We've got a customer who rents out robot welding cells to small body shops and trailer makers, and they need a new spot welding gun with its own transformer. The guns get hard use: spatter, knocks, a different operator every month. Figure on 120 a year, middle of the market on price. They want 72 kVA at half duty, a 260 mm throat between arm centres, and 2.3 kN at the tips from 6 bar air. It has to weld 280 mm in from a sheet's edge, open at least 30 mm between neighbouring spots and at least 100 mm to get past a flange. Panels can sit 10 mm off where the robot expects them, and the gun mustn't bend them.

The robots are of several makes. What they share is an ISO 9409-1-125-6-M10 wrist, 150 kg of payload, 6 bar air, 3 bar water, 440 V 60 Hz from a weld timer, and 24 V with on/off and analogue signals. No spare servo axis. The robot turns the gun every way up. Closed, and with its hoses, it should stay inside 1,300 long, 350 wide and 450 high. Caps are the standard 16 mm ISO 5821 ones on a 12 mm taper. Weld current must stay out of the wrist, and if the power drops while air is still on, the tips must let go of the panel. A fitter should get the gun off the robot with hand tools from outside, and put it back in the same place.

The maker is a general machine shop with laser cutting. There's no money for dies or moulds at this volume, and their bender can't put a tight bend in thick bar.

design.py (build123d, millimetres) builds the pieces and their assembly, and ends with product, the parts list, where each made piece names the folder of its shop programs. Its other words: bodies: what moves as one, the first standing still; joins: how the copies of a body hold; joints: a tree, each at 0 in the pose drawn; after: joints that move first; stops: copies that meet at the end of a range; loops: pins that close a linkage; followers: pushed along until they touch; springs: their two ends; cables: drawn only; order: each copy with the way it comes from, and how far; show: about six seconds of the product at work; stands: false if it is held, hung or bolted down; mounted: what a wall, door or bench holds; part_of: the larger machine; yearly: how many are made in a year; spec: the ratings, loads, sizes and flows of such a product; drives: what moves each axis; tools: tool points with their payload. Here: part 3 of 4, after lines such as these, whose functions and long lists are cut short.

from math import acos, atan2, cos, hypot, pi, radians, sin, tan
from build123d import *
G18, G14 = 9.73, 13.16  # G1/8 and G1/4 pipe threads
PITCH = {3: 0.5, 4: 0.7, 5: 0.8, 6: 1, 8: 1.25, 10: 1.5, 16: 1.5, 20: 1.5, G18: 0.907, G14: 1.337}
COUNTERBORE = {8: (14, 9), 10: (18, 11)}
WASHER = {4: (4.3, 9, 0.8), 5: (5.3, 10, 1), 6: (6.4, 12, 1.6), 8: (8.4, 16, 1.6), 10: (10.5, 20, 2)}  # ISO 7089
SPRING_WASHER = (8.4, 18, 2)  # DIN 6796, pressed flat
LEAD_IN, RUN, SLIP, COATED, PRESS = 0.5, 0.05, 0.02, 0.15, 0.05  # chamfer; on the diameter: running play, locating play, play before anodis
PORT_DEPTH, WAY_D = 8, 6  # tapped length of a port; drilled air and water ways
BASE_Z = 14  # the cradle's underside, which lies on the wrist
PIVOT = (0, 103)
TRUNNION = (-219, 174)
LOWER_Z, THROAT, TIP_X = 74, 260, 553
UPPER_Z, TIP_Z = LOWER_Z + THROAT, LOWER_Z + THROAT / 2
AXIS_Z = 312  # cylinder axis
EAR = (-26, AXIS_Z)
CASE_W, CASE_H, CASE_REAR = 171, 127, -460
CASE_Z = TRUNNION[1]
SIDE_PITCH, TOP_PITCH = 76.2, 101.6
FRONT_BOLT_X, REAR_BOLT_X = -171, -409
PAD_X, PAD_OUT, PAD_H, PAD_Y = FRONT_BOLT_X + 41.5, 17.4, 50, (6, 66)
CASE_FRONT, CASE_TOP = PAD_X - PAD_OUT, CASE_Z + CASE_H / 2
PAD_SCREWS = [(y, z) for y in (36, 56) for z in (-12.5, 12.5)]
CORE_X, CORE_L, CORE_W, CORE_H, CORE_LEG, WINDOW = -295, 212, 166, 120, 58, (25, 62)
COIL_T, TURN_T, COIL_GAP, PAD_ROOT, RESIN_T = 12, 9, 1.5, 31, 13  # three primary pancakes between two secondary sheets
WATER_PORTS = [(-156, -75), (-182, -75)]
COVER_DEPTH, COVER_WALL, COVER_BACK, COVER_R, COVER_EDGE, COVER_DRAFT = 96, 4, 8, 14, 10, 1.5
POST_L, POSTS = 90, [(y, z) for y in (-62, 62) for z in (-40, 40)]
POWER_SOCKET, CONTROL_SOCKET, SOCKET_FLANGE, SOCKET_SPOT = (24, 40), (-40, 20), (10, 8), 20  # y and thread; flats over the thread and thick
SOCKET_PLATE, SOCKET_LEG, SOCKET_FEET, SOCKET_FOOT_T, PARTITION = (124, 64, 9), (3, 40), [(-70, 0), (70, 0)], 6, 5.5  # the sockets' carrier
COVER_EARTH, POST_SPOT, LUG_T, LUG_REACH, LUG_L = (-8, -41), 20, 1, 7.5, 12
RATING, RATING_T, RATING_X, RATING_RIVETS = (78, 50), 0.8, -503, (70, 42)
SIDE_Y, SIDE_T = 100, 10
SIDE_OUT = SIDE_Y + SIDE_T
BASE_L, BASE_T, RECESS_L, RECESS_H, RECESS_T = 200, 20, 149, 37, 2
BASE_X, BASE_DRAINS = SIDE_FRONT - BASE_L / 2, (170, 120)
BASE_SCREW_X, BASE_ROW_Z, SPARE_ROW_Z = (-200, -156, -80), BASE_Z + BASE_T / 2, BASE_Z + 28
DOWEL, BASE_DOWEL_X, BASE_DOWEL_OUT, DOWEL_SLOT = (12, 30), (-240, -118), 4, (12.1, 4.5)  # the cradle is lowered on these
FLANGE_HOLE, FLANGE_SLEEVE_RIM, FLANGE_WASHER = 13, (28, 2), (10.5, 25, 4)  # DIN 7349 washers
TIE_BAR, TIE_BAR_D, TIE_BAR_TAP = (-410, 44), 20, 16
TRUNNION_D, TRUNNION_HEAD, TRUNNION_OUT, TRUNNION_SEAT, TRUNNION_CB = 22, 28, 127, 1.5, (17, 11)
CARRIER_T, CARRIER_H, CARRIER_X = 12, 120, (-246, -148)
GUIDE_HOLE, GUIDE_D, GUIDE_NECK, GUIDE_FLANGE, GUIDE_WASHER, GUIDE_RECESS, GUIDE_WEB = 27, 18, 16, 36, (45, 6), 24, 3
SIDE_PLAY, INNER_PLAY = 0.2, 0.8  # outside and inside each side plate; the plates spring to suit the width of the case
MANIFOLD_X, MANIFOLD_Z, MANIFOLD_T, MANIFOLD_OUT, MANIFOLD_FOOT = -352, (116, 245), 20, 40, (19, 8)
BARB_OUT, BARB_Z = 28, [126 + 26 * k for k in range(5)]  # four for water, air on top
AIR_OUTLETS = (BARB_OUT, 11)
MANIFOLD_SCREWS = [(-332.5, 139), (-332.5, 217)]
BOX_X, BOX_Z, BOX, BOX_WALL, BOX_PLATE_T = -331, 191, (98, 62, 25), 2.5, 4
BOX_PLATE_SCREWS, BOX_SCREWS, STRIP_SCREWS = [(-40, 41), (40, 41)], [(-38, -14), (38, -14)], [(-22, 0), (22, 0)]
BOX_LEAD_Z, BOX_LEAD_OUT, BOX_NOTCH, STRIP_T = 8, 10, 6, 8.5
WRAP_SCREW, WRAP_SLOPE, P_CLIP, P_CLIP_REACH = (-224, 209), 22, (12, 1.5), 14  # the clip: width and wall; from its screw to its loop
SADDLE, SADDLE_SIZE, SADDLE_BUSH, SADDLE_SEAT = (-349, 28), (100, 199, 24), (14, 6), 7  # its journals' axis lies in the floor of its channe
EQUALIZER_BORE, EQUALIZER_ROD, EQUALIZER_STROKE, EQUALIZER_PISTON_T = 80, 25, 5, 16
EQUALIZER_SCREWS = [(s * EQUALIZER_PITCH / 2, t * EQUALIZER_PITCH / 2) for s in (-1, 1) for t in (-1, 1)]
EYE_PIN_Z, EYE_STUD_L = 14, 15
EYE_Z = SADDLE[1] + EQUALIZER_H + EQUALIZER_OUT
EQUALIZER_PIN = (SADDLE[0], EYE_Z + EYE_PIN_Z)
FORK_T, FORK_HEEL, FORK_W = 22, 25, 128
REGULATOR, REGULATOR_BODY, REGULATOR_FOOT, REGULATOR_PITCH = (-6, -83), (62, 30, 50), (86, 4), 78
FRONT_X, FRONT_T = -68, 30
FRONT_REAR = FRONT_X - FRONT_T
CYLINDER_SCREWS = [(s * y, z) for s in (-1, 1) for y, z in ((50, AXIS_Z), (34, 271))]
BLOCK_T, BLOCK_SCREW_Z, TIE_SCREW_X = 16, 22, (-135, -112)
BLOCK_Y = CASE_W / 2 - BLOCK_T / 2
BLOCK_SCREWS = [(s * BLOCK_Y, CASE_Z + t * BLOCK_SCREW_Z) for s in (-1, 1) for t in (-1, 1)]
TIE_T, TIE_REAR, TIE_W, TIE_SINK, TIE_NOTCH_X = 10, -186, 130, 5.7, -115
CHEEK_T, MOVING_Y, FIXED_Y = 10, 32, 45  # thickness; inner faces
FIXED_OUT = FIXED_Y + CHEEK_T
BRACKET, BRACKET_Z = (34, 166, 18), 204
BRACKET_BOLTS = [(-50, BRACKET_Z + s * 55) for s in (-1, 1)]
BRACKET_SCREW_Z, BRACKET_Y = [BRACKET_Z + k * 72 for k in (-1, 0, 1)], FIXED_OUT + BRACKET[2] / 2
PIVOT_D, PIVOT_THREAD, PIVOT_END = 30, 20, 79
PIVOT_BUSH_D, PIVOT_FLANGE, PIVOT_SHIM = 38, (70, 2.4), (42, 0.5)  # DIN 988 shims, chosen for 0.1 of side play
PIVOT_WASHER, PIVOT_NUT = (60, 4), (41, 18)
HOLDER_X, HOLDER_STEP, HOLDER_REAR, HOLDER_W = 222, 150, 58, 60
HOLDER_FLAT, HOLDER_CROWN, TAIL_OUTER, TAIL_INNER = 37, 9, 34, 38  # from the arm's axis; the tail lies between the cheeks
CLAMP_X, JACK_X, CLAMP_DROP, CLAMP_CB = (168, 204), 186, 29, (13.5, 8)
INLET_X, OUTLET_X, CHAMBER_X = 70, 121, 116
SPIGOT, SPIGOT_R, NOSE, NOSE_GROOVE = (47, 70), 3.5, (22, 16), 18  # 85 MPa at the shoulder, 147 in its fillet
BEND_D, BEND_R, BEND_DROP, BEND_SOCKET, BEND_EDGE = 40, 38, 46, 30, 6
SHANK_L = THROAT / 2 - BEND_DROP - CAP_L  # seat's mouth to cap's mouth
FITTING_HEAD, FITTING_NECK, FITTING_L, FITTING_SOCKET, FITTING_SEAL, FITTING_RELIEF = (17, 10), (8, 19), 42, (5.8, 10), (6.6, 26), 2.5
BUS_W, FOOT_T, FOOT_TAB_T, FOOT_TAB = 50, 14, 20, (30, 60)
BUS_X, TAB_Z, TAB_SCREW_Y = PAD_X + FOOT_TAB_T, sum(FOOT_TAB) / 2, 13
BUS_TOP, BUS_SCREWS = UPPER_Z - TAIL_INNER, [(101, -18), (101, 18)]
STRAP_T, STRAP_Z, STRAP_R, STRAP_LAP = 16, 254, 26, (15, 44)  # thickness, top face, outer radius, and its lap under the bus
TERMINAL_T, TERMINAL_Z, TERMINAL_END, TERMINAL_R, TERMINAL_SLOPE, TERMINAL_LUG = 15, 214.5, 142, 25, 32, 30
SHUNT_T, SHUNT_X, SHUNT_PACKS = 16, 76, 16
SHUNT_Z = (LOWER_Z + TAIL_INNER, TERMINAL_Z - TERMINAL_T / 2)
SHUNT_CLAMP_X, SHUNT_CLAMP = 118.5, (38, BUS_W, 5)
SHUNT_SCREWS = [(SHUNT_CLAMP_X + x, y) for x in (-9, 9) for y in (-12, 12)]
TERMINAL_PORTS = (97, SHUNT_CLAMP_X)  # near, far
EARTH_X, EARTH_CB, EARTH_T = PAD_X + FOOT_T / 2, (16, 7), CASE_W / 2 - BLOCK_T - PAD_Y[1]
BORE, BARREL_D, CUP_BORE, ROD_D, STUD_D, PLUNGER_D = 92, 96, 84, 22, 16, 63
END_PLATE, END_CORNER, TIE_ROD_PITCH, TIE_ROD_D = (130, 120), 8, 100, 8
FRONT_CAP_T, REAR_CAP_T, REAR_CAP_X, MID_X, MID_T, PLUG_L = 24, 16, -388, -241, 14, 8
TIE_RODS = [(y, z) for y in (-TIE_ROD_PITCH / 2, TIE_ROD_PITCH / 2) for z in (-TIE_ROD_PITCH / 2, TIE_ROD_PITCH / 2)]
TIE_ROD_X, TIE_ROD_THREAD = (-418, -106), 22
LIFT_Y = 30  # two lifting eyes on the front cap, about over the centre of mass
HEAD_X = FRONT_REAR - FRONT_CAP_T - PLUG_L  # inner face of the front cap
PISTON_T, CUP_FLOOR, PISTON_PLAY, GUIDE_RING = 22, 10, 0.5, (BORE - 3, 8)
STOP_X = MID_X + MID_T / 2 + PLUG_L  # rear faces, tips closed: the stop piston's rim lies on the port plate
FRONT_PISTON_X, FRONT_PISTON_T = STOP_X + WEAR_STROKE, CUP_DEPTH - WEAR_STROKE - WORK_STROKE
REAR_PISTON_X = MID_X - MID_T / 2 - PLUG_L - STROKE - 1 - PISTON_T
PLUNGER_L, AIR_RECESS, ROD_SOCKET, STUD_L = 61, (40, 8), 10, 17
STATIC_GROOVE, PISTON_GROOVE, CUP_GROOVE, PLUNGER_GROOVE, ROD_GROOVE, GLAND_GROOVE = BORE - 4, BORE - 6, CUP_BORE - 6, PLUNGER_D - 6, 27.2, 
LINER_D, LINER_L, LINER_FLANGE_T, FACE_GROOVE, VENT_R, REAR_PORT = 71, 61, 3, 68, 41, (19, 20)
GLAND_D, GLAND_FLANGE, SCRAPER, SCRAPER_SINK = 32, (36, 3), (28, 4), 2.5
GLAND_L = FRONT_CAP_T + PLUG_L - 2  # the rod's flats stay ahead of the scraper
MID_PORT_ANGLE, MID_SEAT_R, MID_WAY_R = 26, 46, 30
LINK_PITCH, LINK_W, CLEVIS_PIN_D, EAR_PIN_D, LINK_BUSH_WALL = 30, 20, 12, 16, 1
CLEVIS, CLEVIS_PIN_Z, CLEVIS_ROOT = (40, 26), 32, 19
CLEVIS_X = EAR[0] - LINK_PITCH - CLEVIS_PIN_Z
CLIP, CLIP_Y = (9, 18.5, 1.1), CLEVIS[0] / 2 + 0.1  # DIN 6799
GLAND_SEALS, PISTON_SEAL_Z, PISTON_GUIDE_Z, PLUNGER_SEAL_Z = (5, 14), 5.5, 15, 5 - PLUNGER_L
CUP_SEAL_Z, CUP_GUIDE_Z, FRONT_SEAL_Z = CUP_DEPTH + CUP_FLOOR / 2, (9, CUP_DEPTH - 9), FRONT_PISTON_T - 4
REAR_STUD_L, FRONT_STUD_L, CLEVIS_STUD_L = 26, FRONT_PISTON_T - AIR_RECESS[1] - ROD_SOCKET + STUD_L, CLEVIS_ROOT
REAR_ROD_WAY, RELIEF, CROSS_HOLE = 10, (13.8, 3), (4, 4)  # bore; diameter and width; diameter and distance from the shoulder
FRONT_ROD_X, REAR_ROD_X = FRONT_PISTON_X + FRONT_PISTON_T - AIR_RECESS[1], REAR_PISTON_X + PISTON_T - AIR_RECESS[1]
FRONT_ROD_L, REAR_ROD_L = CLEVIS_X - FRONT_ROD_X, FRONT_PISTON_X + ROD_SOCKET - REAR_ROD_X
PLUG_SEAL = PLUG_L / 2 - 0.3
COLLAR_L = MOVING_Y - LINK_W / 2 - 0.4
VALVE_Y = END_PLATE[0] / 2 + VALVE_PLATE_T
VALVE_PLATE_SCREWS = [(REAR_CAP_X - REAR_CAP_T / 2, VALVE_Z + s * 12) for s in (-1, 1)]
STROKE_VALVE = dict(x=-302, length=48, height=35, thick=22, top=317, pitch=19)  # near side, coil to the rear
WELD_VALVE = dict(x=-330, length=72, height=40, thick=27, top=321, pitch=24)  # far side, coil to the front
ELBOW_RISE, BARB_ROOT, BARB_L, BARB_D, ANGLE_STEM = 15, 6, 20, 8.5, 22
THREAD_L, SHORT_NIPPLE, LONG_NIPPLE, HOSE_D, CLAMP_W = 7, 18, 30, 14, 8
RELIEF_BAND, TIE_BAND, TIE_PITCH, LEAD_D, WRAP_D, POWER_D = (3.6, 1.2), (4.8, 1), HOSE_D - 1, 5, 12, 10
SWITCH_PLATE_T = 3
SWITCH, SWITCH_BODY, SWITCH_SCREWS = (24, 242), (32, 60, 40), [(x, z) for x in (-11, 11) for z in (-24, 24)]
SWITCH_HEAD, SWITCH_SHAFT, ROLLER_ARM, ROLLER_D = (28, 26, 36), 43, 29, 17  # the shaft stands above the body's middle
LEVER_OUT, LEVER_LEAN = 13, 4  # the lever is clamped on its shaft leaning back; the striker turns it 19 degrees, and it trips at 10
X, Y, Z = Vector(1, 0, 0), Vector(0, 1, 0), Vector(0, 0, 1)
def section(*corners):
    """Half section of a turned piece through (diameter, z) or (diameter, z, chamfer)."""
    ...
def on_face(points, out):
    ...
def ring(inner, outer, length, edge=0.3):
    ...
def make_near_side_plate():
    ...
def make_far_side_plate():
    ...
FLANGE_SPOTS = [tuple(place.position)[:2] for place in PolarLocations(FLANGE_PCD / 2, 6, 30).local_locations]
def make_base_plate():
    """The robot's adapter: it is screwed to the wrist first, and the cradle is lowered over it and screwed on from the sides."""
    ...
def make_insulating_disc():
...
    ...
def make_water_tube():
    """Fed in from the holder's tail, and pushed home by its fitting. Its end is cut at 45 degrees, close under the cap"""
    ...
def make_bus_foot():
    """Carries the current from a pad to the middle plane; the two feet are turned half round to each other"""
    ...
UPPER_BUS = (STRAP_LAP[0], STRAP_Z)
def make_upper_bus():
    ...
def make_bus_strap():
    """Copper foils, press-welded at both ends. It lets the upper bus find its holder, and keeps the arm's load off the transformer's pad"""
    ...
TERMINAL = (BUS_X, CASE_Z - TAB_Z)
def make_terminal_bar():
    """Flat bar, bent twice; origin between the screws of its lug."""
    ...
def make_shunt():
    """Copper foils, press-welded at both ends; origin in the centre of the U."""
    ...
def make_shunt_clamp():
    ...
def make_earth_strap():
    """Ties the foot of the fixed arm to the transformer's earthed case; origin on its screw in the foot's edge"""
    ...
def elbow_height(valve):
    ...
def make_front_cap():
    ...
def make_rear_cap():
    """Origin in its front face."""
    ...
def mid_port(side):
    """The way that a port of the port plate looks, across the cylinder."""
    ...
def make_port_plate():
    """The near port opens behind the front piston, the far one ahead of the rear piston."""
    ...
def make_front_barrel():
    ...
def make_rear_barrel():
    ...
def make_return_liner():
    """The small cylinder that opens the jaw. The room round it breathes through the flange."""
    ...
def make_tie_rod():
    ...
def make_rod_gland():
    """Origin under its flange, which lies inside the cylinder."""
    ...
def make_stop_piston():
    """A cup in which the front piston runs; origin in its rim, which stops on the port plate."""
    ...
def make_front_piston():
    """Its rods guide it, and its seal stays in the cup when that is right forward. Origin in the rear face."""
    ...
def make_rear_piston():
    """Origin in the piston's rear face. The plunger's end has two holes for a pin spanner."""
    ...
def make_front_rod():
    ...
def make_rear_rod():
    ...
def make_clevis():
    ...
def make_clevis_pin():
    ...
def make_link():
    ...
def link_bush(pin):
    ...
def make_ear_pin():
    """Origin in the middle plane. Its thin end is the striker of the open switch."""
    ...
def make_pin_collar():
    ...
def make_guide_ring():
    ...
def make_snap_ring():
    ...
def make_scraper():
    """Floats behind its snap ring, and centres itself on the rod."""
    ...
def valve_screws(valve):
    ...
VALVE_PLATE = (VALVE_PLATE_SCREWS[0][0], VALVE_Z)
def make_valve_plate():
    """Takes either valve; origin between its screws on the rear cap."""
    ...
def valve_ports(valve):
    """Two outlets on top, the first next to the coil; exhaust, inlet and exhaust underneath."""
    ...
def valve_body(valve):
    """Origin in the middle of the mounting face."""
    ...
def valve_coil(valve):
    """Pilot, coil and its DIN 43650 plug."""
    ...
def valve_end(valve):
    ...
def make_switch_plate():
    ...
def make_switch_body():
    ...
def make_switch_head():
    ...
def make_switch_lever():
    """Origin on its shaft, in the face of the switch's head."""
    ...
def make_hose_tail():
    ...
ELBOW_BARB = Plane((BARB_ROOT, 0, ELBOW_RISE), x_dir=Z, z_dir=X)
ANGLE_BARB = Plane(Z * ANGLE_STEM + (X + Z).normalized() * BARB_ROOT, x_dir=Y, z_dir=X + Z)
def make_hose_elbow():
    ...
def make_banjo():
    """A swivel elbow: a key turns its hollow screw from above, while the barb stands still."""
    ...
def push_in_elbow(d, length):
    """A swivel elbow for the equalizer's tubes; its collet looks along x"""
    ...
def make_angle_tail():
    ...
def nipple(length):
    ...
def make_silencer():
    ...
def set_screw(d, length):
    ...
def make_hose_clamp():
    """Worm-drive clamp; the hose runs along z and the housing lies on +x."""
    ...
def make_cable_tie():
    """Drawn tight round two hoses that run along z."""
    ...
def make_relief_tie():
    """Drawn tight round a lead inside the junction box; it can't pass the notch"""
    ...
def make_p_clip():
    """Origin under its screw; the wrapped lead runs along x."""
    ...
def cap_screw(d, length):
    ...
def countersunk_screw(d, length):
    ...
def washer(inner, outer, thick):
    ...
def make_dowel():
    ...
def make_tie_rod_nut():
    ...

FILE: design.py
def make_lifting_eye():
    """Its ring stands across the gun, in line with the sling's legs."""
    with BuildPart() as part:
        revolve(section((0, -13), (8, -13, 0.8), (8, 0), (20, 0), (20, 6, 1.5), (0, 6)), Axis.Z)
        with on_face([(0, 0, 18.5)], X):
            Torus(13.5, 4)
    return part.part


def make_e_clip():
    with BuildPart() as part:
        with BuildSketch():
            Circle(CLIP[1] / 2)
            Circle(CLIP[0] / 2, mode=Mode.SUBTRACT)
            Rectangle(CLIP[1], 0.85 * CLIP[0], align=(Align.MIN, Align.CENTER), mode=Mode.SUBTRACT)
        extrude(amount=CLIP[2])
    return part.part


def make_rivet():
    grip = COVER_WALL + RATING_T
    with BuildPart() as part:
        revolve(section((0, -grip - 1.2), (3.5, -grip - 1.2, 1), (3.5, -grip), (2, -grip), (2, 0), (3.5, 0), (3.5, 1.2, 1), (0, 1.2)), Axis.Z)
    return part.part


def o_ring(inner, cord):
    with BuildPart() as part:
        Torus((inner + cord) / 2, cord / 2)
    return part.part


# ================================================================ places
SIDES = (-1, 1)  # near, far


def at(origin, z_dir, x_dir=None):
    return Plane(origin, x_dir=x_dir, z_dir=z_dir).location


def flat(spot, y, side=-1):
    """A plate that lies as in the side view, with its thickness from y toward the near side; side = 1 turns it over about x."""
    return at((spot[0], y, spot[1]), Y * side, X)


def far(spot, y):
    """A piece on the far side, upright and facing outward."""
    return at((spot[0], y, spot[1]), Y, -X)


def both(spots, y):
    """Facing outward at y off the middle plane: first on the near side, then on the far side."""
    return [flat(spot, s * y, s) for s in SIDES for spot in spots]


def axial(x, y=0, z=AXIS_Z, way=1):
    return at((x, y, z), X * way, Y * way)


def lifted(places, height):
    return [place * Pos(0, 0, height) for place in places]


CASE, COVER = Pos(PAD_X, 0, CASE_Z), axial(CASE_REAR, 0, CASE_Z, -1)
JAWS = [Pos(0, 0, LOWER_Z), Pos(0, 0, UPPER_Z) * Rot(180, 0, 0)]  # moving, fixed
HOLDERS = [jaw * Pos(HOLDER_X, 0, 0) for jaw in JAWS]
ARMS = [jaw * axial(HOLDER_X, 0, 0) for jaw in JAWS]
TIP_LINES = [jaw * Pos(TIP_X, 0, 0) for jaw in JAWS]
FEET = [axial(PAD_X, 0, CASE_Z), axial(PAD_X, 0, CASE_Z) * Rot(0, 0, 180)]  # of the upper bus, of the terminal bar
TIE_PLATES = [at((FRONT_BOLT_X, 0, CASE_Z + s * CASE_H / 2), Z * s, X) for s in (1, -1)]
PISTONS = [axial(x) for x in (STOP_X, FRONT_PISTON_X, REAR_PISTON_X)]
GLAND = axial(HEAD_X + GLAND_FLANGE[1] + 1)
CLEVIS_PIN = (EAR[0] - LINK_PITCH, AXIS_Z)
SHUNT_CLAMPS = [at((SHUNT_CLAMP_X, 0, z + s * SHUNT_T), Z * s, X) for z, s in zip(SHUNT_Z, (1, -1))]
SADDLE_PLACE, FORK_PLACE = Pos(SADDLE[0], 0, SADDLE[1]), at((REAR_BOLT_X, 0, CASE_Z - CASE_H / 2), -Z, X)
REGULATOR_PLACE = SADDLE_PLACE * Pos(*REGULATOR, SADDLE_SIZE[2] / 2)
EQUALIZER_ELBOWS = [SADDLE_PLACE * at(mouth, X, -Y) for mouth in EQUALIZER_MOUTHS]
SUPPLY_ELBOW = at((MANIFOLD_X, -SIDE_OUT, BARB_Z[-1]), Y, -Z)
FLANGE_SLEEVES = [Pos(BASE_X + x, y, BASE_Z + BASE_T) for x, y in FLANGE_SPOTS]
FITTINGS = [jaw * axial(HOLDER_REAR, 0, 0, -1) for jaw in JAWS]
CASE_EARTH_SEAT = CASE * at(CASE_EARTH_MOUTH, X) * Pos(0, 0, EARTH_T)
FRONT_BOLTS, REAR_BOLTS = ([(x, CASE_Z + s * SIDE_PITCH / 2) for s in (-1, 1)] for x in (FRONT_BOLT_X, REAR_BOLT_X))
VALVES = [flat((STROKE_VALVE["x"], STROKE_VALVE["top"] - STROKE_VALVE["height"] / 2), -VALVE_Y), far((WELD_VALVE["x"], WELD_VALVE["top"] - WELD_VALVE["height"] / 2), VALVE_Y)]
SWITCH_PLACE = flat(SWITCH, -FIXED_OUT - SWITCH_PLATE_T)
SWITCH_LEVER = SWITCH_PLACE * Pos(0, SWITCH_SHAFT, 3 + SWITCH_HEAD[2]) * Rot(0, 0, LEVER_LEAN)
MANIFOLD_PLACE, BOX_PLACE = flat(MANIFOLD, -SIDE_OUT), far((BOX_X, BOX_Z), SIDE_OUT)
BOX_FLOOR = BOX_PLACE * Pos(0, 0, BOX_PLATE_T)
P_CLIP_PLACE = far(WRAP_SCREW, SIDE_OUT) * Rot(0, 0, -WRAP_SLOPE)
SOCKET_PLACES = [COVER * Pos(x, y, POST_L) for x, y, _ in SOCKETS]
EARTH_LUG, GROMMET = COVER * at((*COVER_EARTH, POST_L), -Z, -X), COVER * GROMMET_FACE.location
RELIEFS = [BOX_FLOOR * at((*spot, BOX_LEAD_OUT), way, Z) for spot, way in (((0, BOX[1] / 2 - BOX_WALL), -Y), ((BOX_WALL - BOX[0] / 2, BOX_LEAD_Z), X))]

# Seats of the washers
BASE_SEATS = both([(x, BASE_ROW_Z) for x in BASE_SCREW_X], SIDE_OUT - RECESS_T) + both([TIE_BAR], SIDE_OUT)
PAD_SEATS = [foot * Pos(-y, z, FOOT_T) for foot in FEET for y, z in PAD_SCREWS]
TAB_SEATS = [foot * Pos(s * TAB_SCREW_Y, TAB_Z, FOOT_TAB_T + lug) for foot, lug in zip(FEET, (STRAP_T, TERMINAL_T)) for s in (-1, 1)]
HOLDER_SEATS = both(LOWER_BOLTS, MOVING_Y + CHEEK_T) + [place * Pos(0, 0, SWITCH_PLATE_T * (k < 2)) for k, place in enumerate(both(UPPER_BOLTS, FIXED_OUT))]
NUT_SEATS = [axial(REAR_CAP_X - REAR_CAP_T, y, AXIS_Z + z, -1) for y, z in TIE_RODS]
BRACKET_SEATS, CARRIER_SEATS = both(BRACKET_BOLTS, FIXED_OUT + BRACKET[2]), both(FRONT_BOLTS, CASE_W / 2 + CARRIER_T)
GUIDE_SEATS = both(REAR_BOLTS, SIDE_OUT + SIDE_PLAY + GUIDE_WEB)
VALVE_SEATS = [flat(spot, s * (VALVE_Y + valve["thick"]), s) for s, valve in zip(SIDES, (STROKE_VALVE, WELD_VALVE)) for spot in valve_screws(valve)]
SMALL_SEATS = both(VALVE_PLATE_SCREWS, VALVE_Y) + [flat(spot, -SIDE_OUT - MANIFOLD_FOOT[1]) for spot in MANIFOLD_SCREWS]
SHUNT_SEATS = [plate * Pos(x - SHUNT_CLAMP_X, y, SHUNT_CLAMP[2]) for plate in SHUNT_CLAMPS for x, y in SHUNT_SCREWS]


def valve_port(k, n, heading=X):
    """Port n of valve k, as the place of a fitting whose barb looks along heading."""
    mouth, out = valve_ports((STROKE_VALVE, WELD_VALVE)[k])[n]
    return at((VALVES[k] * Pos(mouth)).position, Z * out.Y, heading)


def level(angle):
    return Vector(cos(radians(angle)), sin(radians(angle)), 0)


MID_PORTS = [at(Vector(MID_X, 0, AXIS_Z) + out * MID_SEAT_R, out, -X) for out in (Vector(0, mid_port(s).X, mid_port(s).Y) for s in SIDES)]
SHORT_NIPPLES = [valve_port(0, 0), valve_port(1, 0, level(-3)), valve_port(1, 3, level(-55))]
TERMINAL_NIPPLE = at((TERMINAL_PORTS[1], BUS_W / 2, TERMINAL_Z), Y, (-1, 0, 0.1))

ELBOWS = {
    "stroke valve, wide": lifted(SHORT_NIPPLES, SHORT_NIPPLE)[0], "weld valve, close": lifted(SHORT_NIPPLES, SHORT_NIPPLE)[1], "weld valve, supply": lifted(SHORT_NIPPLES, SHORT_NIPPLE)[2],
    "stroke valve, working": valve_port(0, 1), "weld valve, open": valve_port(1, 1, level(172)), "stroke valve, supply": valve_port(0, 3),
    "port plate, near": lifted(MID_PORTS, LONG_NIPPLE)[0], "port plate, far": lifted(MID_PORTS, LONG_NIPPLE)[1],
    "front cap": at((FRONT_REAR - FRONT_CAP_T / 2, -END_PLATE[0] / 2, AXIS_Z + elbow_height(STROKE_VALVE)), -Y, -X),
    "rear cap": axial(REAR_CAP_X - REAR_CAP_T, REAR_PORT[0], AXIS_Z + REAR_PORT[1], -1) * Rot(0, 0, 176),
    "transformer, out": at((*WATER_PORTS[1], CASE_TOP), Z, level(225)),
    "upper holder, in": at((INLET_X, 0, UPPER_Z + TAIL_OUTER), Z, -Y), "upper holder, out": at((OUTLET_X, 0, UPPER_Z + TAIL_OUTER), Z, level(135)),
    "lower holder, in": at((INLET_X, 0, LOWER_Z - TAIL_OUTER), -Z, level(245)), "lower holder, out": at((OUTLET_X, 0, LOWER_Z - TAIL_OUTER), -Z, level(228)),
    "terminal, far": TERMINAL_NIPPLE * Pos(0, 0, LONG_NIPPLE),
    "manifold, stroke air": at((MANIFOLD_X, -SIDE_OUT - AIR_OUTLETS[0], MANIFOLD_Z[1]), Z, X),
}
BANJOS = {  # where an elbow has no room to turn
    "transformer, in": at((*WATER_PORTS[0], CASE_TOP), Z, level(225)), "manifold, weld air": at((MANIFOLD_X, -SIDE_OUT - AIR_OUTLETS[1], MANIFOLD_Z[1]), Z, level(30)),
}
ANGLE_TAIL = at((TERMINAL_PORTS[0], -BUS_W / 2, TERMINAL_Z), -Y, (-1, 0, -0.35))
TAILS = [at((MANIFOLD_X + s * MANIFOLD_T / 2, -SIDE_OUT - BARB_OUT, z), X * s, Y) for s, heights in ((1, BARB_Z[:4]), (-1, BARB_Z)) for z in heights]
SILENCERS = [valve_port(k, n) for k in (0, 1) for n in (2, 4)] + [axial(REAR_CAP_X - REAR_CAP_T, 0, AXIS_Z - VENT_R, -1)]

# Every barb that takes a hose: its body, and its root with z along the hose
BARBS = {name: ("jaw" if "lower" in name else "cradle" if "manifold" in name else "gun", Plane(place * ELBOW_BARB.location)) for name, place in (ELBOWS | BANJOS).items()}
BARBS["terminal, near"] = ("gun", Plane(ANGLE_TAIL * ANGLE_BARB.location))
BARBS |= {f"manifold, water {k + 1}": ("cradle", Plane(place * Pos(0, 0, 4))) for k, place in enumerate(TAILS[:4])}
HOUSINGS = {"stroke valve, supply": -Y - Z, "stroke valve, working": -Y, "front cap": -Y - Z, "terminal, near": -Z, "lower holder, in": -X, "lower holder, out": Y, "manifold, stroke air": -Y,
            "terminal, far": Y, "weld valve, close": Y - Z * 2, "port plate, far": Y - Z, "weld valve, open": Y, "rear cap": -X}


def across(way, hint):
    return way.cross(hint).cross(way).normalized()


CLAMPS = [at(root.origin + root.z_dir * (BARB_L / 2 + 1), root.z_dir, across(root.z_dir, HOUSINGS.get(name, -Y - Z * 0.5 if "water" in name else Z))) for name, (_, root) in BARBS.items()]

# Cable ties, each round two hoses: its body, its middle, the way the hoses run, and the side of the first hose
TIES = [(body, Plane(middle, x_dir=across(Vector(way), Vector(side)), z_dir=way)) for body, middle, way, side in (
    ("cradle", (-273, -141, 197), (9, 0, 3), Z), ("cradle", (-268, -125, 177), (7, 1, 9.5), (-8, 0, 6)), ("gun", (-137, -135, 253), X, Z), ("gun", (-46, -132, 212), (6, 1, -9), (8, 2, 6)),
    ("gun", (38, -102, 185), (8, 4, 4), (-3, -4, 8)), ("gun", (-18, -107, 89), (1, 2, -10), -Y), ("jaw", (30, -91, 27), (8, 7, -3), (5, -5, 7)))]


def tied(n, side, way=1):
    """The stop of a hose in tie n."""
    body, plane = TIES[n]
    return body, plane.origin + plane.x_dir * side * TIE_PITCH / 2, plane.z_dir * way


def run(d, finish, *stops):
    """A cable through stops (body, point) or (body, point, direction); where no direction is given it follows its neighbours."""
    points = [Vector(stop[1]) for stop in stops]
    ways = [Vector(stop[2]) if len(stop) > 2 else (points[k + 1] - points[k]).normalized() + (points[k] - points[k - 1]).normalized() for k, stop in enumerate(stops)]
    return {"d": d, "finish": finish, "through": [[stop[0], [round(v, 2) for v in point], [round(v, 4) for v in way.normalized()]] for stop, point, way in zip(stops, points, ways)]}


def hose(start, end, *stops):
    (first, a), (last, b) = BARBS[start], BARBS[end]
    return run(HOSE_D, "#2c2c2e rubber", (first, a.origin + a.z_dir * 3, a.z_dir), (first, a.origin + a.z_dir * (BARB_L - 4), a.z_dir), *stops,
               (last, b.origin + b.z_dir * (BARB_L - 4), -b.z_dir), (last, b.origin + b.z_dir * 3, -b.z_dir))


def barb_mouth(name):
    """A point just inside the end of a barb."""
    return list(BARBS[name][1].from_local_coords((0, 0, BARB_L - 2)))


def on(body, *points):
    return [(body, point) for point in points]


if __name__ == "__main__":
    # Pieces with several copies
    trunnion_bush, trunnion_pin, trunnion_plate, guide_sleeve, guide_washer = make_trunnion_bush(), make_trunnion_pin(), make_trunnion_plate(), make_guide_sleeve(), make_guide_washer()
    primary_coil, cover_post, rivet, side_block, tie_plate, cheek_bracket = make_primary_coil(), make_cover_post(), make_rivet(), make_side_block(), make_tie_plate(), make_cheek_bracket()
    pivot_shim, pivot_bush, pivot_washer, pivot_nut = make_pivot_shim(), make_pivot_bush(), make_pivot_washer(), make_pivot_nut()
    holder, insulating_sheet, holder_spacer, insulating_tube = make_holder(), make_insulating_sheet(), make_holder_spacer(), make_insulating_tube()
    arm, arm_end, shank, cap, water_tube, bus_foot, shunt_clamp = make_arm(), make_arm_end(), make_shank(), make_cap(), make_water_tube(), make_bus_foot(), make_shunt_clamp()
    tie_rod, tie_rod_nut, clevis_pin, guide_ring, pin_collar, e_clip, valve_plate = make_tie_rod(), make_tie_rod_nut(), make_clevis_pin(), make_guide_ring(), make_pin_collar(), make_e_clip(), make_valve_plate()
    hose_elbow, hose_tail, silencer, hose_clamp, cable_tie = make_hose_elbow(), make_hose_tail(), make_silencer(), make_hose_clamp(), make_cable_tie()
    short_tie_sleeve, long_tie_sleeve, tube_fitting, relief_tie = make_short_tie_sleeve(), make_long_tie_sleeve(), make_tube_fitting(), make_relief_tie()
    flange_sleeve, dowel, banjo = make_flange_sleeve(), make_dowel(), make_banjo()

    def each(places, piece):
        return [place * piece for place in places]

    assembly = Compound(children=[
        Pos(BASE_X, 0, BASE_Z) * make_base_plate(),  # Base plate-1
        Pos(BASE_X, 0, BASE_Z) * make_insulating_disc(),  # Insulating disc-1
        *each(FLANGE_SLEEVES, flange_sleeve),  # Flange sleeve
        *each(both([(x, BASE_ROW_Z) for x in BASE_DOWEL_X], SIDE_Y + BASE_DOWEL_OUT - DOWEL[1]) + both([SADDLE], SADDLE_DOWEL_Y), dowel),  # Dowel
        flat(TRUNNION, -SIDE_Y) * make_near_side_plate(),  # Near side plate-1
        flat(TRUNNION, SIDE_OUT) * make_far_side_plate(),  # Far side plate-1
        flat(TIE_BAR, 0) * make_tie_bar(),  # Tie bar-1
        *each(both([TRUNNION], SIDE_OUT), trunnion_bush),  # Trunnion bush
        SADDLE_PLACE * make_saddle(),  # Saddle-1
        *each(both([SADDLE], SIDE_Y), ring(DOWEL[0] + 0.04, SADDLE_BUSH[0] + 0.04, SADDLE_BUSH[1], 0.2)),  # Saddle bush
        SADDLE_PLACE * make_equalizer_cylinder(),  # Equalizer cylinder-1
        Pos(SADDLE[0], 0, EYE_Z) * make_equalizer_rod(),  # Equalizer rod-1
        Pos(SADDLE[0], 0, EYE_Z) * make_rod_eye(),  # Rod eye-1
        FORK_PLACE * make_equalizer_fork(),  # Equalizer fork-1
        REGULATOR_PLACE * make_regulator(),  # Equalizer regulator-1
        *each(EQUALIZER_ELBOWS, push_in_elbow(G18, THREAD_L)),  # Push-in elbow
        SUPPLY_ELBOW * push_in_elbow(6, 5),  # Supply elbow-1
        MANIFOLD_PLACE * make_manifold(),  # Manifold-1
        BOX_PLACE * make_junction_plate(),  # Junction plate-1
        BOX_FLOOR * make_junction_cover(),  # Junction cover-1
        BOX_FLOOR * make_terminal_strip(),  # Terminal strip-1
        *each(RELIEFS, relief_tie),  # Relief tie
        P_CLIP_PLACE * make_p_clip(),  # P-clip-1
        *each(both([TRUNNION], CASE_W / 2), trunnion_plate),  # Trunnion plate
        *each(both([TRUNNION], TRUNNION_Y), trunnion_pin),  # Trunnion pin
        *each([place * Rot(180, 0, 0) for place in both(REAR_BOLTS, SIDE_Y - INNER_PLAY)], guide_sleeve),  # Guide sleeve
        *each(both(REAR_BOLTS, SIDE_OUT + SIDE_PLAY), guide_washer),  # Guide washer
        CASE * make_transformer_case(),  # Transformer case-1
        Pos(CORE_X, 0, CASE_Z) * make_transformer_core(),  # Transformer core-1
        *each([Pos(CORE_X, 0, CASE_Z + k * (COIL_T + TURN_T + 2 * COIL_GAP)) for k in (-1, 0, 1)], primary_coil),  # Primary coil
        CASE * make_secondary(),  # Secondary-1
        CASE * make_pad_potting(),  # Pad potting-1
        COVER * make_rear_cover(),  # Rear cover-1
        COVER * make_cover_gasket(),  # Cover gasket-1
        COVER * make_socket_carrier(),  # Socket carrier-1
        *each([COVER * Pos(*spot) for spot in POSTS], cover_post),  # Cover post
        COVER * RATING_FACE.location * make_rating_plate(),  # Rating plate-1
        *each([COVER * RATING_FACE.location * Pos(*spot, RATING_T) for spot in RIVETS], rivet),  # Plate rivet
        GROMMET * make_grommet(),  # Grommet-1
        EARTH_LUG * make_earth_lug(),  # Earth lug-1
        SOCKET_PLACES[0] * socket(POWER_SOCKET[1], 36),  # Power socket-1
        SOCKET_PLACES[1] * socket(CONTROL_SOCKET[1], 28),  # Control socket-1
        SOCKET_PLACES[0] * Pos(0, 0, COVER_DEPTH - POST_L) * socket_nut(POWER_SOCKET[1]),  # Power socket nut-1
        SOCKET_PLACES[1] * Pos(0, 0, COVER_DEPTH - POST_L) * socket_nut(CONTROL_SOCKET[1]),  # Control socket nut-1
        SOCKET_PLACES[0] * Pos(0, 0, -0.75) * o_ring(POWER_SOCKET[1] + 3, 2),  # Power socket seal-1
        SOCKET_PLACES[1] * Pos(0, 0, -0.75) * o_ring(CONTROL_SOCKET[1] + 3, 2),  # Control socket seal-1
        axial(FRONT_REAR) * make_front_plate(),  # Front plate-1
        *each(both([(FRONT_REAR, CASE_Z)], CASE_W / 2 - BLOCK_T), side_block),  # Side block
        *each(TIE_PLATES, tie_plate),  # Tie plate
        *each(both([(FRONT_X, BRACKET_Z)], FIXED_OUT), cheek_bracket),  # Cheek bracket
        flat(PIVOT, -FIXED_Y) * make_near_fixed_cheek(),  # Near fixed cheek-1
        flat(PIVOT, FIXED_OUT) * make_far_fixed_cheek(),  # Far fixed cheek-1
        flat(PIVOT, -MOVING_Y) * make_near_moving_cheek(),  # Near moving cheek-1
        flat(PIVOT, MOVING_Y + CHEEK_T) * make_far_moving_cheek(),  # Far moving cheek-1
        *each(both([PIVOT], MOVING_Y + CHEEK_T), pivot_bush),  # Pivot bush
        *each(both([PIVOT], FIXED_Y - PIVOT_SHIM[1]), pivot_shim),  # Pivot shim
        flat(PIVOT, 0) * make_pivot_pin(),  # Pivot pin-1
        *each(both([PIVOT], FIXED_OUT), pivot_washer),  # Pivot washer
        *each([place * Rot(0, 0, 30) for place in both([PIVOT], FIXED_OUT + PIVOT_WASHER[1])], pivot_nut),  # Pivot nut
        *each(HOLDERS, holder),  # Holder
        *each([jaw * place for jaw in JAWS for place in both([TAIL_MIDDLE], HOLDER_W / 2)], insulating_sheet),  # Insulating sheet
        *each(both([(TAIL_MIDDLE[0], UPPER_Z - TAIL_MIDDLE[1])], MOVING_Y), holder_spacer),  # Holder spacer
        *each([flat(spot, 0) for spot in LOWER_BOLTS + UPPER_BOLTS], insulating_tube),  # Insulating tube
        *each([flat(spot, 0) for spot in LOWER_BOLTS], short_tie_sleeve),  # Short tie sleeve
        *each([flat(spot, 0) for spot in UPPER_BOLTS], long_tie_sleeve),  # Long tie sleeve
        *each(ARMS, arm),  # Arm
        *each(TIP_LINES, arm_end),  # Arm end
        *each(lifted(TIP_LINES, BEND_DROP), shank),  # Shank
        *each(lifted(TIP_LINES, BEND_DROP + SHANK_L), cap),  # Electrode cap
        *each(FITTINGS, tube_fitting),  # Tube fitting
        *each(lifted(FITTINGS, -FITTING_SEAL[1]), o_ring(FITTING_SEAL[0], 1.5)),  # Fitting seal
        *each(TIP_LINES, water_tube),  # Water tube
        *each(lifted(ARMS, NOSE_SEAL_Z), o_ring(NOSE_GROOVE, 2.5)),  # Arm seal
        *each(FEET, bus_foot),  # Bus foot
        flat(UPPER_BUS, 0) * make_upper_bus(),  # Upper bus-1
        flat((BUS_X, CASE_Z + TAB_Z), 0) * make_bus_strap(),  # Bus strap-1
        Pos(TERMINAL[0], 0, TERMINAL[1]) * make_terminal_bar(),  # Terminal bar-1
        Pos(SHUNT_X, 0, sum(SHUNT_Z) / 2) * make_shunt(),  # Shunt-1
        *each(SHUNT_CLAMPS, shunt_clamp),  # Shunt clamp
        flat((EARTH_X, CASE_Z), -PAD_Y[1]) * make_earth_strap(),  # Earth strap-1
        axial(FRONT_REAR) * make_front_cap(),  # Front cap-1
        axial(REAR_CAP_X) * make_rear_cap(),  # Rear cap-1
        axial(MID_X) * make_port_plate(),  # Port plate-1
        axial(MID_X + MID_T / 2) * make_front_barrel(),  # Front barrel-1
        axial(REAR_CAP_X) * make_rear_barrel(),  # Rear barrel-1
        axial(REAR_CAP_X - LINER_FLANGE_T) * make_return_liner(),  # Return liner-1
        *each([axial(TIE_ROD_X[0], y, AXIS_Z + z) for y, z in TIE_RODS], tie_rod),  # Tie rod
        *each(lifted(NUT_SEATS, WASHER[8][2]), tie_rod_nut),  # Tie rod nut
        *each([Pos(FRONT_REAR - FRONT_CAP_T / 2, s * LIFT_Y, AXIS_Z + END_PLATE[1] / 2) for s in SIDES], make_lifting_eye()),  # Lifting eye
        GLAND * make_rod_gland(),  # Rod gland-1
        axial(HEAD_X + GLAND_L - SCRAPER_SINK - SCRAPER[1]) * make_scraper(),  # Rod scraper-1
        axial(HEAD_X + GLAND_L - SCRAPER_SINK) * make_snap_ring(),  # Scraper ring-1
        PISTONS[0] * make_stop_piston(),  # Stop piston-1
        PISTONS[1] * make_front_piston(),  # Front piston-1
        PISTONS[2] * make_rear_piston(),  # Rear piston-1
        axial(FRONT_ROD_X) * make_front_rod(),  # Front rod-1
        axial(REAR_ROD_X) * make_rear_rod(),  # Rear rod-1
        *each([axial(STOP_X + z) for z in CUP_GUIDE_Z] + [axial(REAR_PISTON_X + PISTON_GUIDE_Z)], guide_ring),  # Guide ring
        *each([axial(STOP_X + CUP_SEAL_Z), axial(REAR_PISTON_X + PISTON_SEAL_Z)], o_ring(PISTON_GROOVE, 3.5)),  # Piston seal
        axial(FRONT_PISTON_X + FRONT_SEAL_Z) * o_ring(CUP_GROOVE, 3.5),  # Front piston seal-1
        PISTONS[2] * Pos(0, 0, PLUNGER_SEAL_Z) * o_ring(PLUNGER_GROOVE, 3.5),  # Plunger seal-1
        *each([axial(FRONT_REAR - FRONT_CAP_T - PLUG_SEAL), *[axial(MID_X + s * (MID_T / 2 + PLUG_SEAL)) for s in (1, -1)]], o_ring(STATIC_GROOVE, 2.5)),  # Barrel seal
        *each([GLAND * Pos(0, 0, GLAND_SEALS[1]), axial(MID_X), axial(STOP_X + CUP_SEAL_Z), axial(FRONT_PISTON_X + ROD_SOCKET / 2)], o_ring(ROD_D, 3)),  # Rod seal
        GLAND * Pos(0, 0, GLAND_SEALS[0]) * o_ring(GLAND_GROOVE, 2),  # Gland seal-1
        axial(REAR_CAP_X - LINER_FLANGE_T - 1) * o_ring(FACE_GROOVE + 1, 2.5),  # Liner seal-1
        axial(CLEVIS_X) * make_clevis(),  # Clevis-1
        *each([flat(CLEVIS_PIN, 0), flat(EQUALIZER_PIN, 0)], clevis_pin),  # Clevis pin
        *each(both([CLEVIS_PIN], CLIP_Y) + both([EQUALIZER_PIN], CLIP_Y), e_clip),  # Pin clip
        flat(CLEVIS_PIN, 0) * make_link(),  # Link-1
        *each([flat(spot, LINK_W / 2) for spot in (CLEVIS_PIN, EQUALIZER_PIN)], link_bush(CLEVIS_PIN_D)),  # Small link bush
        flat(EAR, LINK_W / 2) * link_bush(EAR_PIN_D),  # Large link bush-1
        flat(EAR, 0) * make_ear_pin(),  # Ear pin-1
        *each([at((EAR[0], s * (MOVING_Y - COLLAR_L - 0.1), EAR[1]), Y * s, Z) for s in SIDES], pin_collar),  # Pin collar
        *each(both([VALVE_PLATE], END_PLATE[0] / 2), valve_plate),  # Valve plate
        VALVES[0] * valve_body(STROKE_VALVE),  # Stroke valve-1
        VALVES[0] * valve_coil(STROKE_VALVE),  # Stroke valve coil-1
        VALVES[0] * valve_end(STROKE_VALVE),  # Stroke valve end-1
        VALVES[1] * valve_body(WELD_VALVE),  # Weld valve-1
        VALVES[1] * valve_coil(WELD_VALVE),  # Weld valve coil-1
        VALVES[1] * valve_end(WELD_VALVE),  # Weld valve end-1
        flat(SWITCH, -FIXED_OUT) * make_switch_plate(),  # Switch plate-1
        SWITCH_PLACE * make_switch_body(),  # Switch body-1
        SWITCH_PLACE * make_switch_head(),  # Switch head-1
        SWITCH_LEVER * make_switch_lever(),  # Switch lever-1
        *each(ELBOWS.values(), hose_elbow),  # Hose elbow
        *each(BANJOS.values(), banjo),  # Banjo
        *each(TAILS, hose_tail),  # Hose tail
        ANGLE_TAIL * make_angle_tail(),  # Angle hose tail-1
        *each(SHORT_NIPPLES, nipple(SHORT_NIPPLE)),  # Short nipple
        *each(MID_PORTS + [TERMINAL_NIPPLE], nipple(LONG_NIPPLE)),  # Long nipple
        *each(SILENCERS, silencer),  # Silencer
        axial(TERMINAL_END, 0, TERMINAL_Z) * set_screw(G18, THREAD_L),  # Port plug-1
        *each(CLAMPS, hose_clamp),  # Hose clamp
        *each([plane.location for _, plane in TIES], cable_tie),  # Cable tie
        *each(VALVE_SEATS, washer(*WASHER[4])),  # Washer M4
        *each([EARTH_LUG * Pos(0, 0, LUG_T), P_CLIP_PLACE * Pos(0, 0, 2 * P_CLIP[1])], washer(*WASHER[5])),  # Washer M5
        *each(SMALL_SEATS + SHUNT_SEATS + [CASE_EARTH_SEAT], washer(*WASHER[6])),  # Washer M6
        *each(HOLDER_SEATS + NUT_SEATS + BASE_SEATS, washer(*WASHER[8])),  # Washer M8
        *each(BRACKET_SEATS + CARRIER_SEATS + GUIDE_SEATS, washer(*WASHER[10])),  # Washer M10
        *each(PAD_SEATS + TAB_SEATS, washer(*SPRING_WASHER)),  # Spring washer
        *each(lifted(FLANGE_SLEEVES, FLANGE_SLEEVE_RIM[1]), washer(*FLANGE_WASHER)),  # Flange washer
        *each([COVER * Pos(*spot, COVER_DEPTH) for spot in POSTS], washer(*WASHER[5])),  # Sealing washer
        *each(lifted(FLANGE_SLEEVES, FLANGE_SLEEVE_RIM[1] + FLANGE_WASHER[2]), cap_screw(10, 40)),  # Flange screw
        *each(lifted(BASE_SEATS, WASHER[8][2]), cap_screw(8, 25)),  # Cradle screw
        *each([SADDLE_PLACE * at((*spot, -SADDLE_SIZE[2] / 2), -Z) for spot in EQUALIZER_SCREWS], countersunk_screw(10, 25)),  # Saddle screw
        *each([FORK_PLACE * Pos(0, s * TOP_PITCH / 2, FORK_T - COUNTERBORE[10][1]) for s in SIDES], cap_screw(10, 25)),  # Fork screw
        *each([REGULATOR_PLACE * Pos(s * REGULATOR_PITCH / 2, 0, REGULATOR_FOOT[1]) for s in SIDES], cap_screw(4, 12)),  # Regulator screw
        *each(lifted(HOLDER_SEATS[:8], WASHER[8][2]), cap_screw(8, 25)),  # Lower holder screw
        *each(lifted(HOLDER_SEATS[8:], WASHER[8][2]), cap_screw(8, 25)),  # Upper holder screw
        *each(lifted(PAD_SEATS, SPRING_WASHER[2]), cap_screw(8, 30)),  # Pad screw
        *each(lifted(TAB_SEATS, SPRING_WASHER[2]), cap_screw(8, 35)),  # Foot screw

        *each(lifted(BRACKET_SEATS + CARRIER_SEATS, WASHER[10][2]), cap_screw(10, 30)),  # Frame bolt
        *each(lifted(GUIDE_SEATS, WASHER[10][2]), cap_screw(10, 45)),  # Guide bolt
        *each(both([TRUNNION], TRUNNION_OUT - TRUNNION_CB[1]), cap_screw(10, 30)),  # Trunnion screw
        *each([plate * Pos(0, s * TOP_PITCH / 2, TIE_T) for plate in TIE_PLATES for s in SIDES], countersunk_screw(10, 25)),  # Transformer screw
        *each([plate * Pos(x - FRONT_BOLT_X, s * BLOCK_Y, TIE_T) for plate in TIE_PLATES for s in SIDES for x in TIE_SCREW_X], cap_screw(8, 25)),  # Tie plate screw
        *each([axial(FRONT_X - COUNTERBORE[8][1], *spot) for spot in BLOCK_SCREWS + CYLINDER_SCREWS], cap_screw(8, 35)),  # Front plate screw
        *each([axial(FRONT_X + BRACKET[0] - COUNTERBORE[8][1], s * BRACKET_Y, z) for s in SIDES for z in BRACKET_SCREW_Z], cap_screw(8, 40)),  # Bracket screw
        *each([jaw * flat((x, -CLAMP_DROP), CLAMP_CB[1] - HOLDER_W / 2) for jaw in JAWS for x in CLAMP_X], cap_screw(8, 45)),  # Clamp screw
        *each([Pos(x, y, UPPER_Z + TAIL_OUTER - COUNTERBORE[8][1]) for x, y in BUS_SCREWS], cap_screw(8, 80)),  # Bus screw
        *each(lifted(SHUNT_SEATS, WASHER[6][2]), cap_screw(6, 35)),  # Shunt screw
        flat((EARTH_X, CASE_Z), EARTH_CB[1] - CASE_W / 2) * cap_screw(6, 25),  # Earth screw-1
        CASE_EARTH_SEAT * Pos(0, 0, WASHER[6][2]) * cap_screw(6, 16),  # Case earth screw-1
        *each(lifted(SMALL_SEATS[:4], WASHER[6][2]), cap_screw(6, 16)),  # Valve plate screw
        *each(lifted(SMALL_SEATS[4:], WASHER[6][2]), cap_screw(6, 16)),  # Manifold screw
        *each(lifted(VALVE_SEATS[:2], WASHER[4][2]), cap_screw(4, 30)),  # Stroke valve screw
        *each(lifted(VALVE_SEATS[2:], WASHER[4][2]), cap_screw(4, 35)),  # Weld valve screw
        EARTH_LUG * Pos(0, 0, LUG_T + WASHER[5][2]) * cap_screw(5, 8),  # Cover earth screw-1
        *each([SWITCH_PLACE * Pos(*spot, SWITCH_BODY[2]) for spot in SWITCH_SCREWS], cap_screw(4, 50)),  # Switch screw
        *each([COVER * Pos(*spot, COVER_DEPTH + WASHER[5][2]) for spot in POSTS], cap_screw(5, 16)),  # Cover screw
        *each([COVER * Pos(*spot, SOCKET_FOOT_T) for spot in SOCKET_FEET], cap_screw(5, 16)),  # Carrier screw
        *each([BOX_FLOOR * Pos(*spot) for spot in BOX_PLATE_SCREWS], cap_screw(5, 12)),  # Junction plate screw
        P_CLIP_PLACE * Pos(0, 0, 2 * P_CLIP[1] + WASHER[5][2]) * cap_screw(5, 12),  # Clip screw-1
        *each([BOX_FLOOR * Pos(*spot, BOX[2]) for spot in BOX_SCREWS], countersunk_screw(4, 35)),  # Junction cover screw
        *each([BOX_FLOOR * Pos(*spot, STRIP_T) for spot in STRIP_SCREWS], cap_screw(3, 12)),  # Strip screw
        *each([at((CLEVIS_X + CLEVIS_ROOT / 2, STUD_D / 2 + 8, AXIS_Z), Y)], set_screw(5, 8)),  # Clevis set screw
        *each([Pos(EAR[0], s * (MOVING_Y - COLLAR_L / 2 - 0.1), EAR[1] + (EAR_PIN_D - SLIP) / 2 + 5) for s in SIDES], set_screw(5, 5)),  # Collar set screw
    ])


# ================================================================ product
def copies(piece, *numbers):
    return [f"{piece}-{n}" for n in numbers or (1,)]


def span(piece, first, last):
    return copies(piece, *range(first, last + 1))


def made(name, material, finish, **more):
    return {name: {"folder": name.lower().replace(" ", "_"), "material": material, "finish": finish, **more}}


def bought(name, what, finish=None, **more):
    return {name: {"bought": what, **({"finish": finish} if finish else {}), **more}}


def thread(d, start, way, length, male=False, pitch=None):
    return {"male": male, "d": d, "pitch": pitch or PITCH[d], "from": list(Vector(start)), "to": list(Vector(start) + Vector(way) * length)}


def put(names, way=None, travel=60, **more):
    names = [names] if isinstance(names, str) else names
    return {"put": names, **({"from": list(Vector(way).normalized()), "travel": travel} if way is not None else {}), **more}


def group(name, way, travel, *steps):
    """Built aside, then put in as one."""
    return [{"group": name, "steps": list(steps)}, put("@" + name, way, travel)]


def sides(piece, count=1, first=1, travel=60):
    """Copies that come from the near side, then as many from the far side."""
    return [put(span(piece, first + k * count, first + (k + 1) * count - 1), Y * s, travel) for k, s in enumerate(SIDES)]


def outward(place):
    return Plane(place).z_dir


def elbow(name):
    return f"Hose elbow-{list(ELBOWS).index(name) + 1}" if name in ELBOWS else f"Banjo-{list(BANJOS).index(name) + 1}"


def slip_clamps(*names):
    return [put(f"Hose clamp-{list(BARBS).index(name) + 1}", BARBS[name][1].z_dir, 14) for name in names]


def fit_elbows(*names):
    return [put(elbow(name), outward((ELBOWS | BANJOS)[name]), 15) for name in names] + slip_clamps(*names)


def clamps_on(body):
    return [f"{piece}-{k + 1}" for piece, places in (("Hose clamp", BARBS.values()), ("Cable tie", TIES)) for k, (carrier, _) in enumerate(places) if carrier == body]


STEEL, ALU, BRASS = "mild steel S235", "aluminium 6061-T6", "brass C360"
STRONG_STEEL = "structural steel S355"
LAMINATE = "phenolic laminate"
HARD_COPPER = "copper"
GREY, DARK = "#535556 paint", "#3c3d3e paint"
TRANSFORMER = "potted gun transformer 72 kVA, 440 V to 5 V at 60 Hz, 88 turns to 1, cut cores of 0.3 mm grain-oriented electrical steel, water-cooled, with thermostat"
SMALL_VALVE, LARGE_VALVE = (f"5/2 solenoid valve with spring return, G1/8, body {valve['thick']} wide, 24 V 3 W; without current the outlet {rest} the coil has air"
                            for valve, rest in ((STROKE_VALVE, "next to"), (WELD_VALVE, "away from")))
EQUALIZER = f"compact air cylinder {EQUALIZER_BORE} x {EQUALIZER_STROKE}, double-acting, with rubber bumpers"
LIMIT_SWITCH = "limit switch with adjustable roller lever, trips at 10 degrees, 24 V 5 A"
# Pipe threads are made tight, and the elbows turned to their places, with thread sealant; every other thread but the arm clamps' has
# removable locking compound. Neither is listed among the joins
PIPE_END = [thread(G18, (0, 0, 0), -Z, THREAD_L, True)]
SCREWS = {"Cradle screw": "M8x25", "Lower holder screw": "M8x25 12.9", "Upper holder screw": "M8x25 12.9", "Frame bolt": "M10x30", "Guide bolt": "M10x45", "Tie plate screw": "M8x25",
          "Front plate screw": "M8x35", "Bracket screw": "M8x40", "Clamp screw": "M8x45", "Earth screw": "M6x25", "Valve plate screw": "M6x16", "Manifold screw": "M6x16",
          "Switch screw": "M4x50", "Cover screw": "M5x16", "Cover earth screw": "M5x8", "Junction plate screw": "M5x12", "Strip screw": "M3x12",
          "Fork screw": "M10x25", "Regulator screw": "M4x12", "Case earth screw": "M6x16", "Carrier screw": "M5x16", "Clip screw": "M5x12"}
STAINLESS_SCREWS = {"Pad screw": "M8x30", "Foot screw": "M8x35", "Bus screw": "M8x80", "Shunt screw": "M6x35", "Stroke valve screw": "M4x30", "Weld valve screw": "M4x35"}
SEALS = {"Arm seal": (NOSE_GROOVE, 2.5), "Piston seal": (PISTON_GROOVE, 3.5), "Plunger seal": (PLUNGER_GROOVE, 3.5), "Barrel seal": (STATIC_GROOVE, 2.5), "Rod seal": (ROD_D, 3),
         "Gland seal": (GLAND_GROOVE, 2), "Front piston seal": (CUP_GROOVE, 3.5), "Liner seal": (FACE_GROOVE + 1, 2.5), "Fitting seal": (FITTING_SEAL[0], 1.5),
         "Power socket seal": (POWER_SOCKET[1] + 3, 2), "Control socket seal": (CONTROL_SOCKET[1] + 3, 2)}

PIECES = [
    made("Base plate", STEEL, GREY), made("Near side plate", STRONG_STEEL, GREY), made("Far side plate", STRONG_STEEL, GREY), made("Tie bar", "free-cutting steel 11SMnPb30", "blackened steel"),
    made("Trunnion bush", "phosphor bronze", "bronze"), made("Trunnion pin", "steel C45", "blackened steel"), made("Trunnion plate", STEEL, GREY),
    made("Guide sleeve", "free-cutting steel 11SMnPb30", "blackened steel"), made("Guide washer", "acetal (POM)", "#deded8 plastic"),
    made("Insulating disc", LAMINATE, "#8a5a36 plastic"), made("Flange sleeve", LAMINATE, "#8a5a36 plastic"), made("Saddle", ALU, "aluminium"), made("Equalizer fork", ALU, "aluminium"),
    made("Rod eye", "steel C45", "blackened steel", threads=[thread(STUD_D, (0, 0, -EYE_STUD_L), Z, EYE_STUD_L - RELIEF[1], True)]),
    made("Manifold", ALU, "aluminium"), made("Junction plate", STEEL, "black paint"), made("Junction cover", "PA12", "black plastic"),
    made("Rear cover", "aluminium A356", "#7f7d77 paint"), made("Rating plate", "brass C260", "brass"), made("Cover gasket", "rubber EPDM", "black rubber"), made("Socket carrier", "PA12", "black plastic"),
    made("Front plate", ALU, "aluminium"), made("Side block", ALU, "aluminium"), made("Tie plate", STEEL, DARK), made("Cheek bracket", STEEL, "zinc steel"),
    *[made(f"{side} {jaw} cheek", STRONG_STEEL, DARK) for jaw in ("fixed", "moving") for side in ("Near", "Far")], made("Pivot bush", LAMINATE, "#a4703c plastic"),
    made("Pivot pin", "alloy steel 42CrMo4", "steel", threads=[thread(PIVOT_THREAD, (0, 0, s * PIVOT_END), Z * -s, PIVOT_END - FIXED_OUT - 4, True) for s in SIDES]),
    made("Pivot washer", "free-cutting steel 11SMnPb30", "zinc steel"), made("Pivot nut", "free-cutting steel 11SMnPb30", "zinc steel", threads=[thread(PIVOT_THREAD, (0, 0, 0), Z, PIVOT_NUT[1])]),
    made("Holder", BRASS, "brass"), made("Insulating sheet", LAMINATE, "#8a5a36 plastic"), made("Holder spacer", ALU, "aluminium"), made("Insulating tube", LAMINATE, "#8a5a36 plastic"),
    made("Short tie sleeve", "alloy steel 42CrMo4", "blackened steel"), made("Long tie sleeve", "alloy steel 42CrMo4", "blackened steel"),
    made("Tube fitting", BRASS, "brass", threads=[thread(G14, (0, 0, -PORT_DEPTH), Z, PORT_DEPTH - FITTING_RELIEF, True)]),
    made("Arm", HARD_COPPER, "copper"), made("Arm end", HARD_COPPER, "copper"), made("Shank", HARD_COPPER, "copper"),
    made("Bus foot", "copper", "copper"), made("Upper bus", "copper", "copper"), made("Terminal bar", "copper", "copper"), made("Shunt clamp", "brass C260", "brass"),
    made("Front cap", ALU, "aluminium", threads=[thread(TIE_ROD_D, (*spot, -FRONT_CAP_T), Z, 17) for spot in TIE_RODS]), made("Rear cap", ALU, "aluminium"), made("Port plate", ALU, "aluminium"),
    made("Front barrel", ALU, "aluminium"), made("Rear barrel", ALU, "aluminium"), made("Return liner", ALU, "aluminium"), made("Rod gland", "phosphor bronze", "bronze"),
    made("Tie rod", "steel C45", "blackened steel", threads=[thread(TIE_ROD_D, (0, 0, z), Z * s, TIE_ROD_THREAD, True) for z, s in ((0, 1), (TIE_ROD_X[1] - TIE_ROD_X[0], -1))]),
    made("Stop piston", ALU, "aluminium"), made("Front piston", ALU, "aluminium"),
    made("Rear piston", ALU, "aluminium", threads=[thread(STUD_D, (0, 0, PISTON_T - AIR_RECESS[1]), -Z, REAR_STUD_L + 3)]),
    made("Front rod", "steel C45", "chrome", threads=[thread(STUD_D, (0, 0, -FRONT_STUD_L), Z, STUD_L + 4, True), thread(STUD_D, (0, 0, FRONT_ROD_L + CLEVIS_STUD_L), -Z, CLEVIS_STUD_L - RELIEF[1], True)]),
    made("Rear rod", "steel C45", "chrome", threads=[thread(STUD_D, (0, 0, -REAR_STUD_L), Z, REAR_STUD_L - RELIEF[1], True), thread(STUD_D, (0, 0, REAR_ROD_L), -Z, STUD_L + 3)]),
    made("Clevis", "steel C45", "blackened steel", threads=[thread(STUD_D, (0, 0, 0), Z, CLEVIS_ROOT)]), made("Clevis pin", "alloy steel 42CrMo4", "steel"), made("Link", "steel C45", "blackened steel"),
    made("Ear pin", "alloy steel 42CrMo4", "steel"), made("Pin collar", "free-cutting steel 11SMnPb30", "zinc steel"),
    made("Valve plate", "stainless steel 304", "stainless steel"), made("Switch plate", "stainless steel 304", "stainless steel"),
    bought("Transformer case", TRANSFORMER, "#b9bbb6 paint", material="aluminium", grams=5000,
           threads=[thread(10, mouth, -out, 17.5) for mouth, out in CASE_HOLES] + [thread(G18, mouth, -Z, PORT_DEPTH + 1) for mouth in CASE_PORTS] + [thread(5, mouth, X, 12) for mouth in CASE_POSTS]
           + [thread(6, CASE_EARTH_MOUTH, -X, 14)]),
    bought("Transformer core", TRANSFORMER, "blackened steel", material="steel", grams=24400), bought("Primary coil", TRANSFORMER, "#8c4a22 plastic", material="copper", grams=1280),
    bought("Secondary", TRANSFORMER, "copper", material="copper", grams=4020, threads=[thread(8, mouth, -X, 18) for mouth in PAD_HOLES]),
    bought("Pad potting", TRANSFORMER, "#6b2f1e plastic", material="epoxy", grams=55),
    bought("Cover post", "hexagon spacer M5 x 90, male and female", "zinc steel", material="steel", grams=60, threads=[thread(5, (0, 0, 0), -Z, 10, True), thread(5, (0, 0, POST_L), -Z, 14)]),
    bought("Plate rivet", f"RIVET 2x{COVER_WALL + RATING_T:g}", "aluminium"), bought("Grommet", "sealing strain-relief grommet for a 20 hole, 4 x 5", "black rubber", material="rubber", grams=4),
    bought("Earth lug", "ring lug M5 for 6 mm2, 90 degrees", "nickel", material="copper", grams=2), bought("Relief tie", "cable tie 3.6 wide", "black plastic", material="PA6", grams=0.2, flexible=True),
    bought("Pivot shim", "shim ring DIN 988 30 x 42 x 0.5", "steel", material="spring steel", grams=2.7),
    bought("Power socket", "jam-nut panel socket M40, 2 poles and earth, 600 V 180 A", "black plastic", material="PA6", grams=260, threads=[thread(40, (0, 0, 0), Z, 16, True, 1.5)]),
    bought("Control socket", "jam-nut panel socket M20, 12 poles, 24 V 4 A", "nickel", material="brass", grams=60, threads=[thread(20, (0, 0, 0), Z, 16, True)]),
    bought("Power socket nut", "lock nut M40 x 1.5", "nickel", material="brass", grams=24, threads=[thread(40, (0, 0, 0), Z, 5, pitch=1.5)]),
    bought("Control socket nut", "lock nut M20 x 1.5", "nickel", material="brass", grams=11, threads=[thread(20, (0, 0, 0), Z, 5)]),
    bought("P-clip", f"nylon P-clip {WRAP_D} for M5", "white plastic", material="PA6", grams=1.5),
    bought("Terminal strip", "barrier terminal strip, 4 ways, 15 A", "black plastic", material="PA6", grams=22),
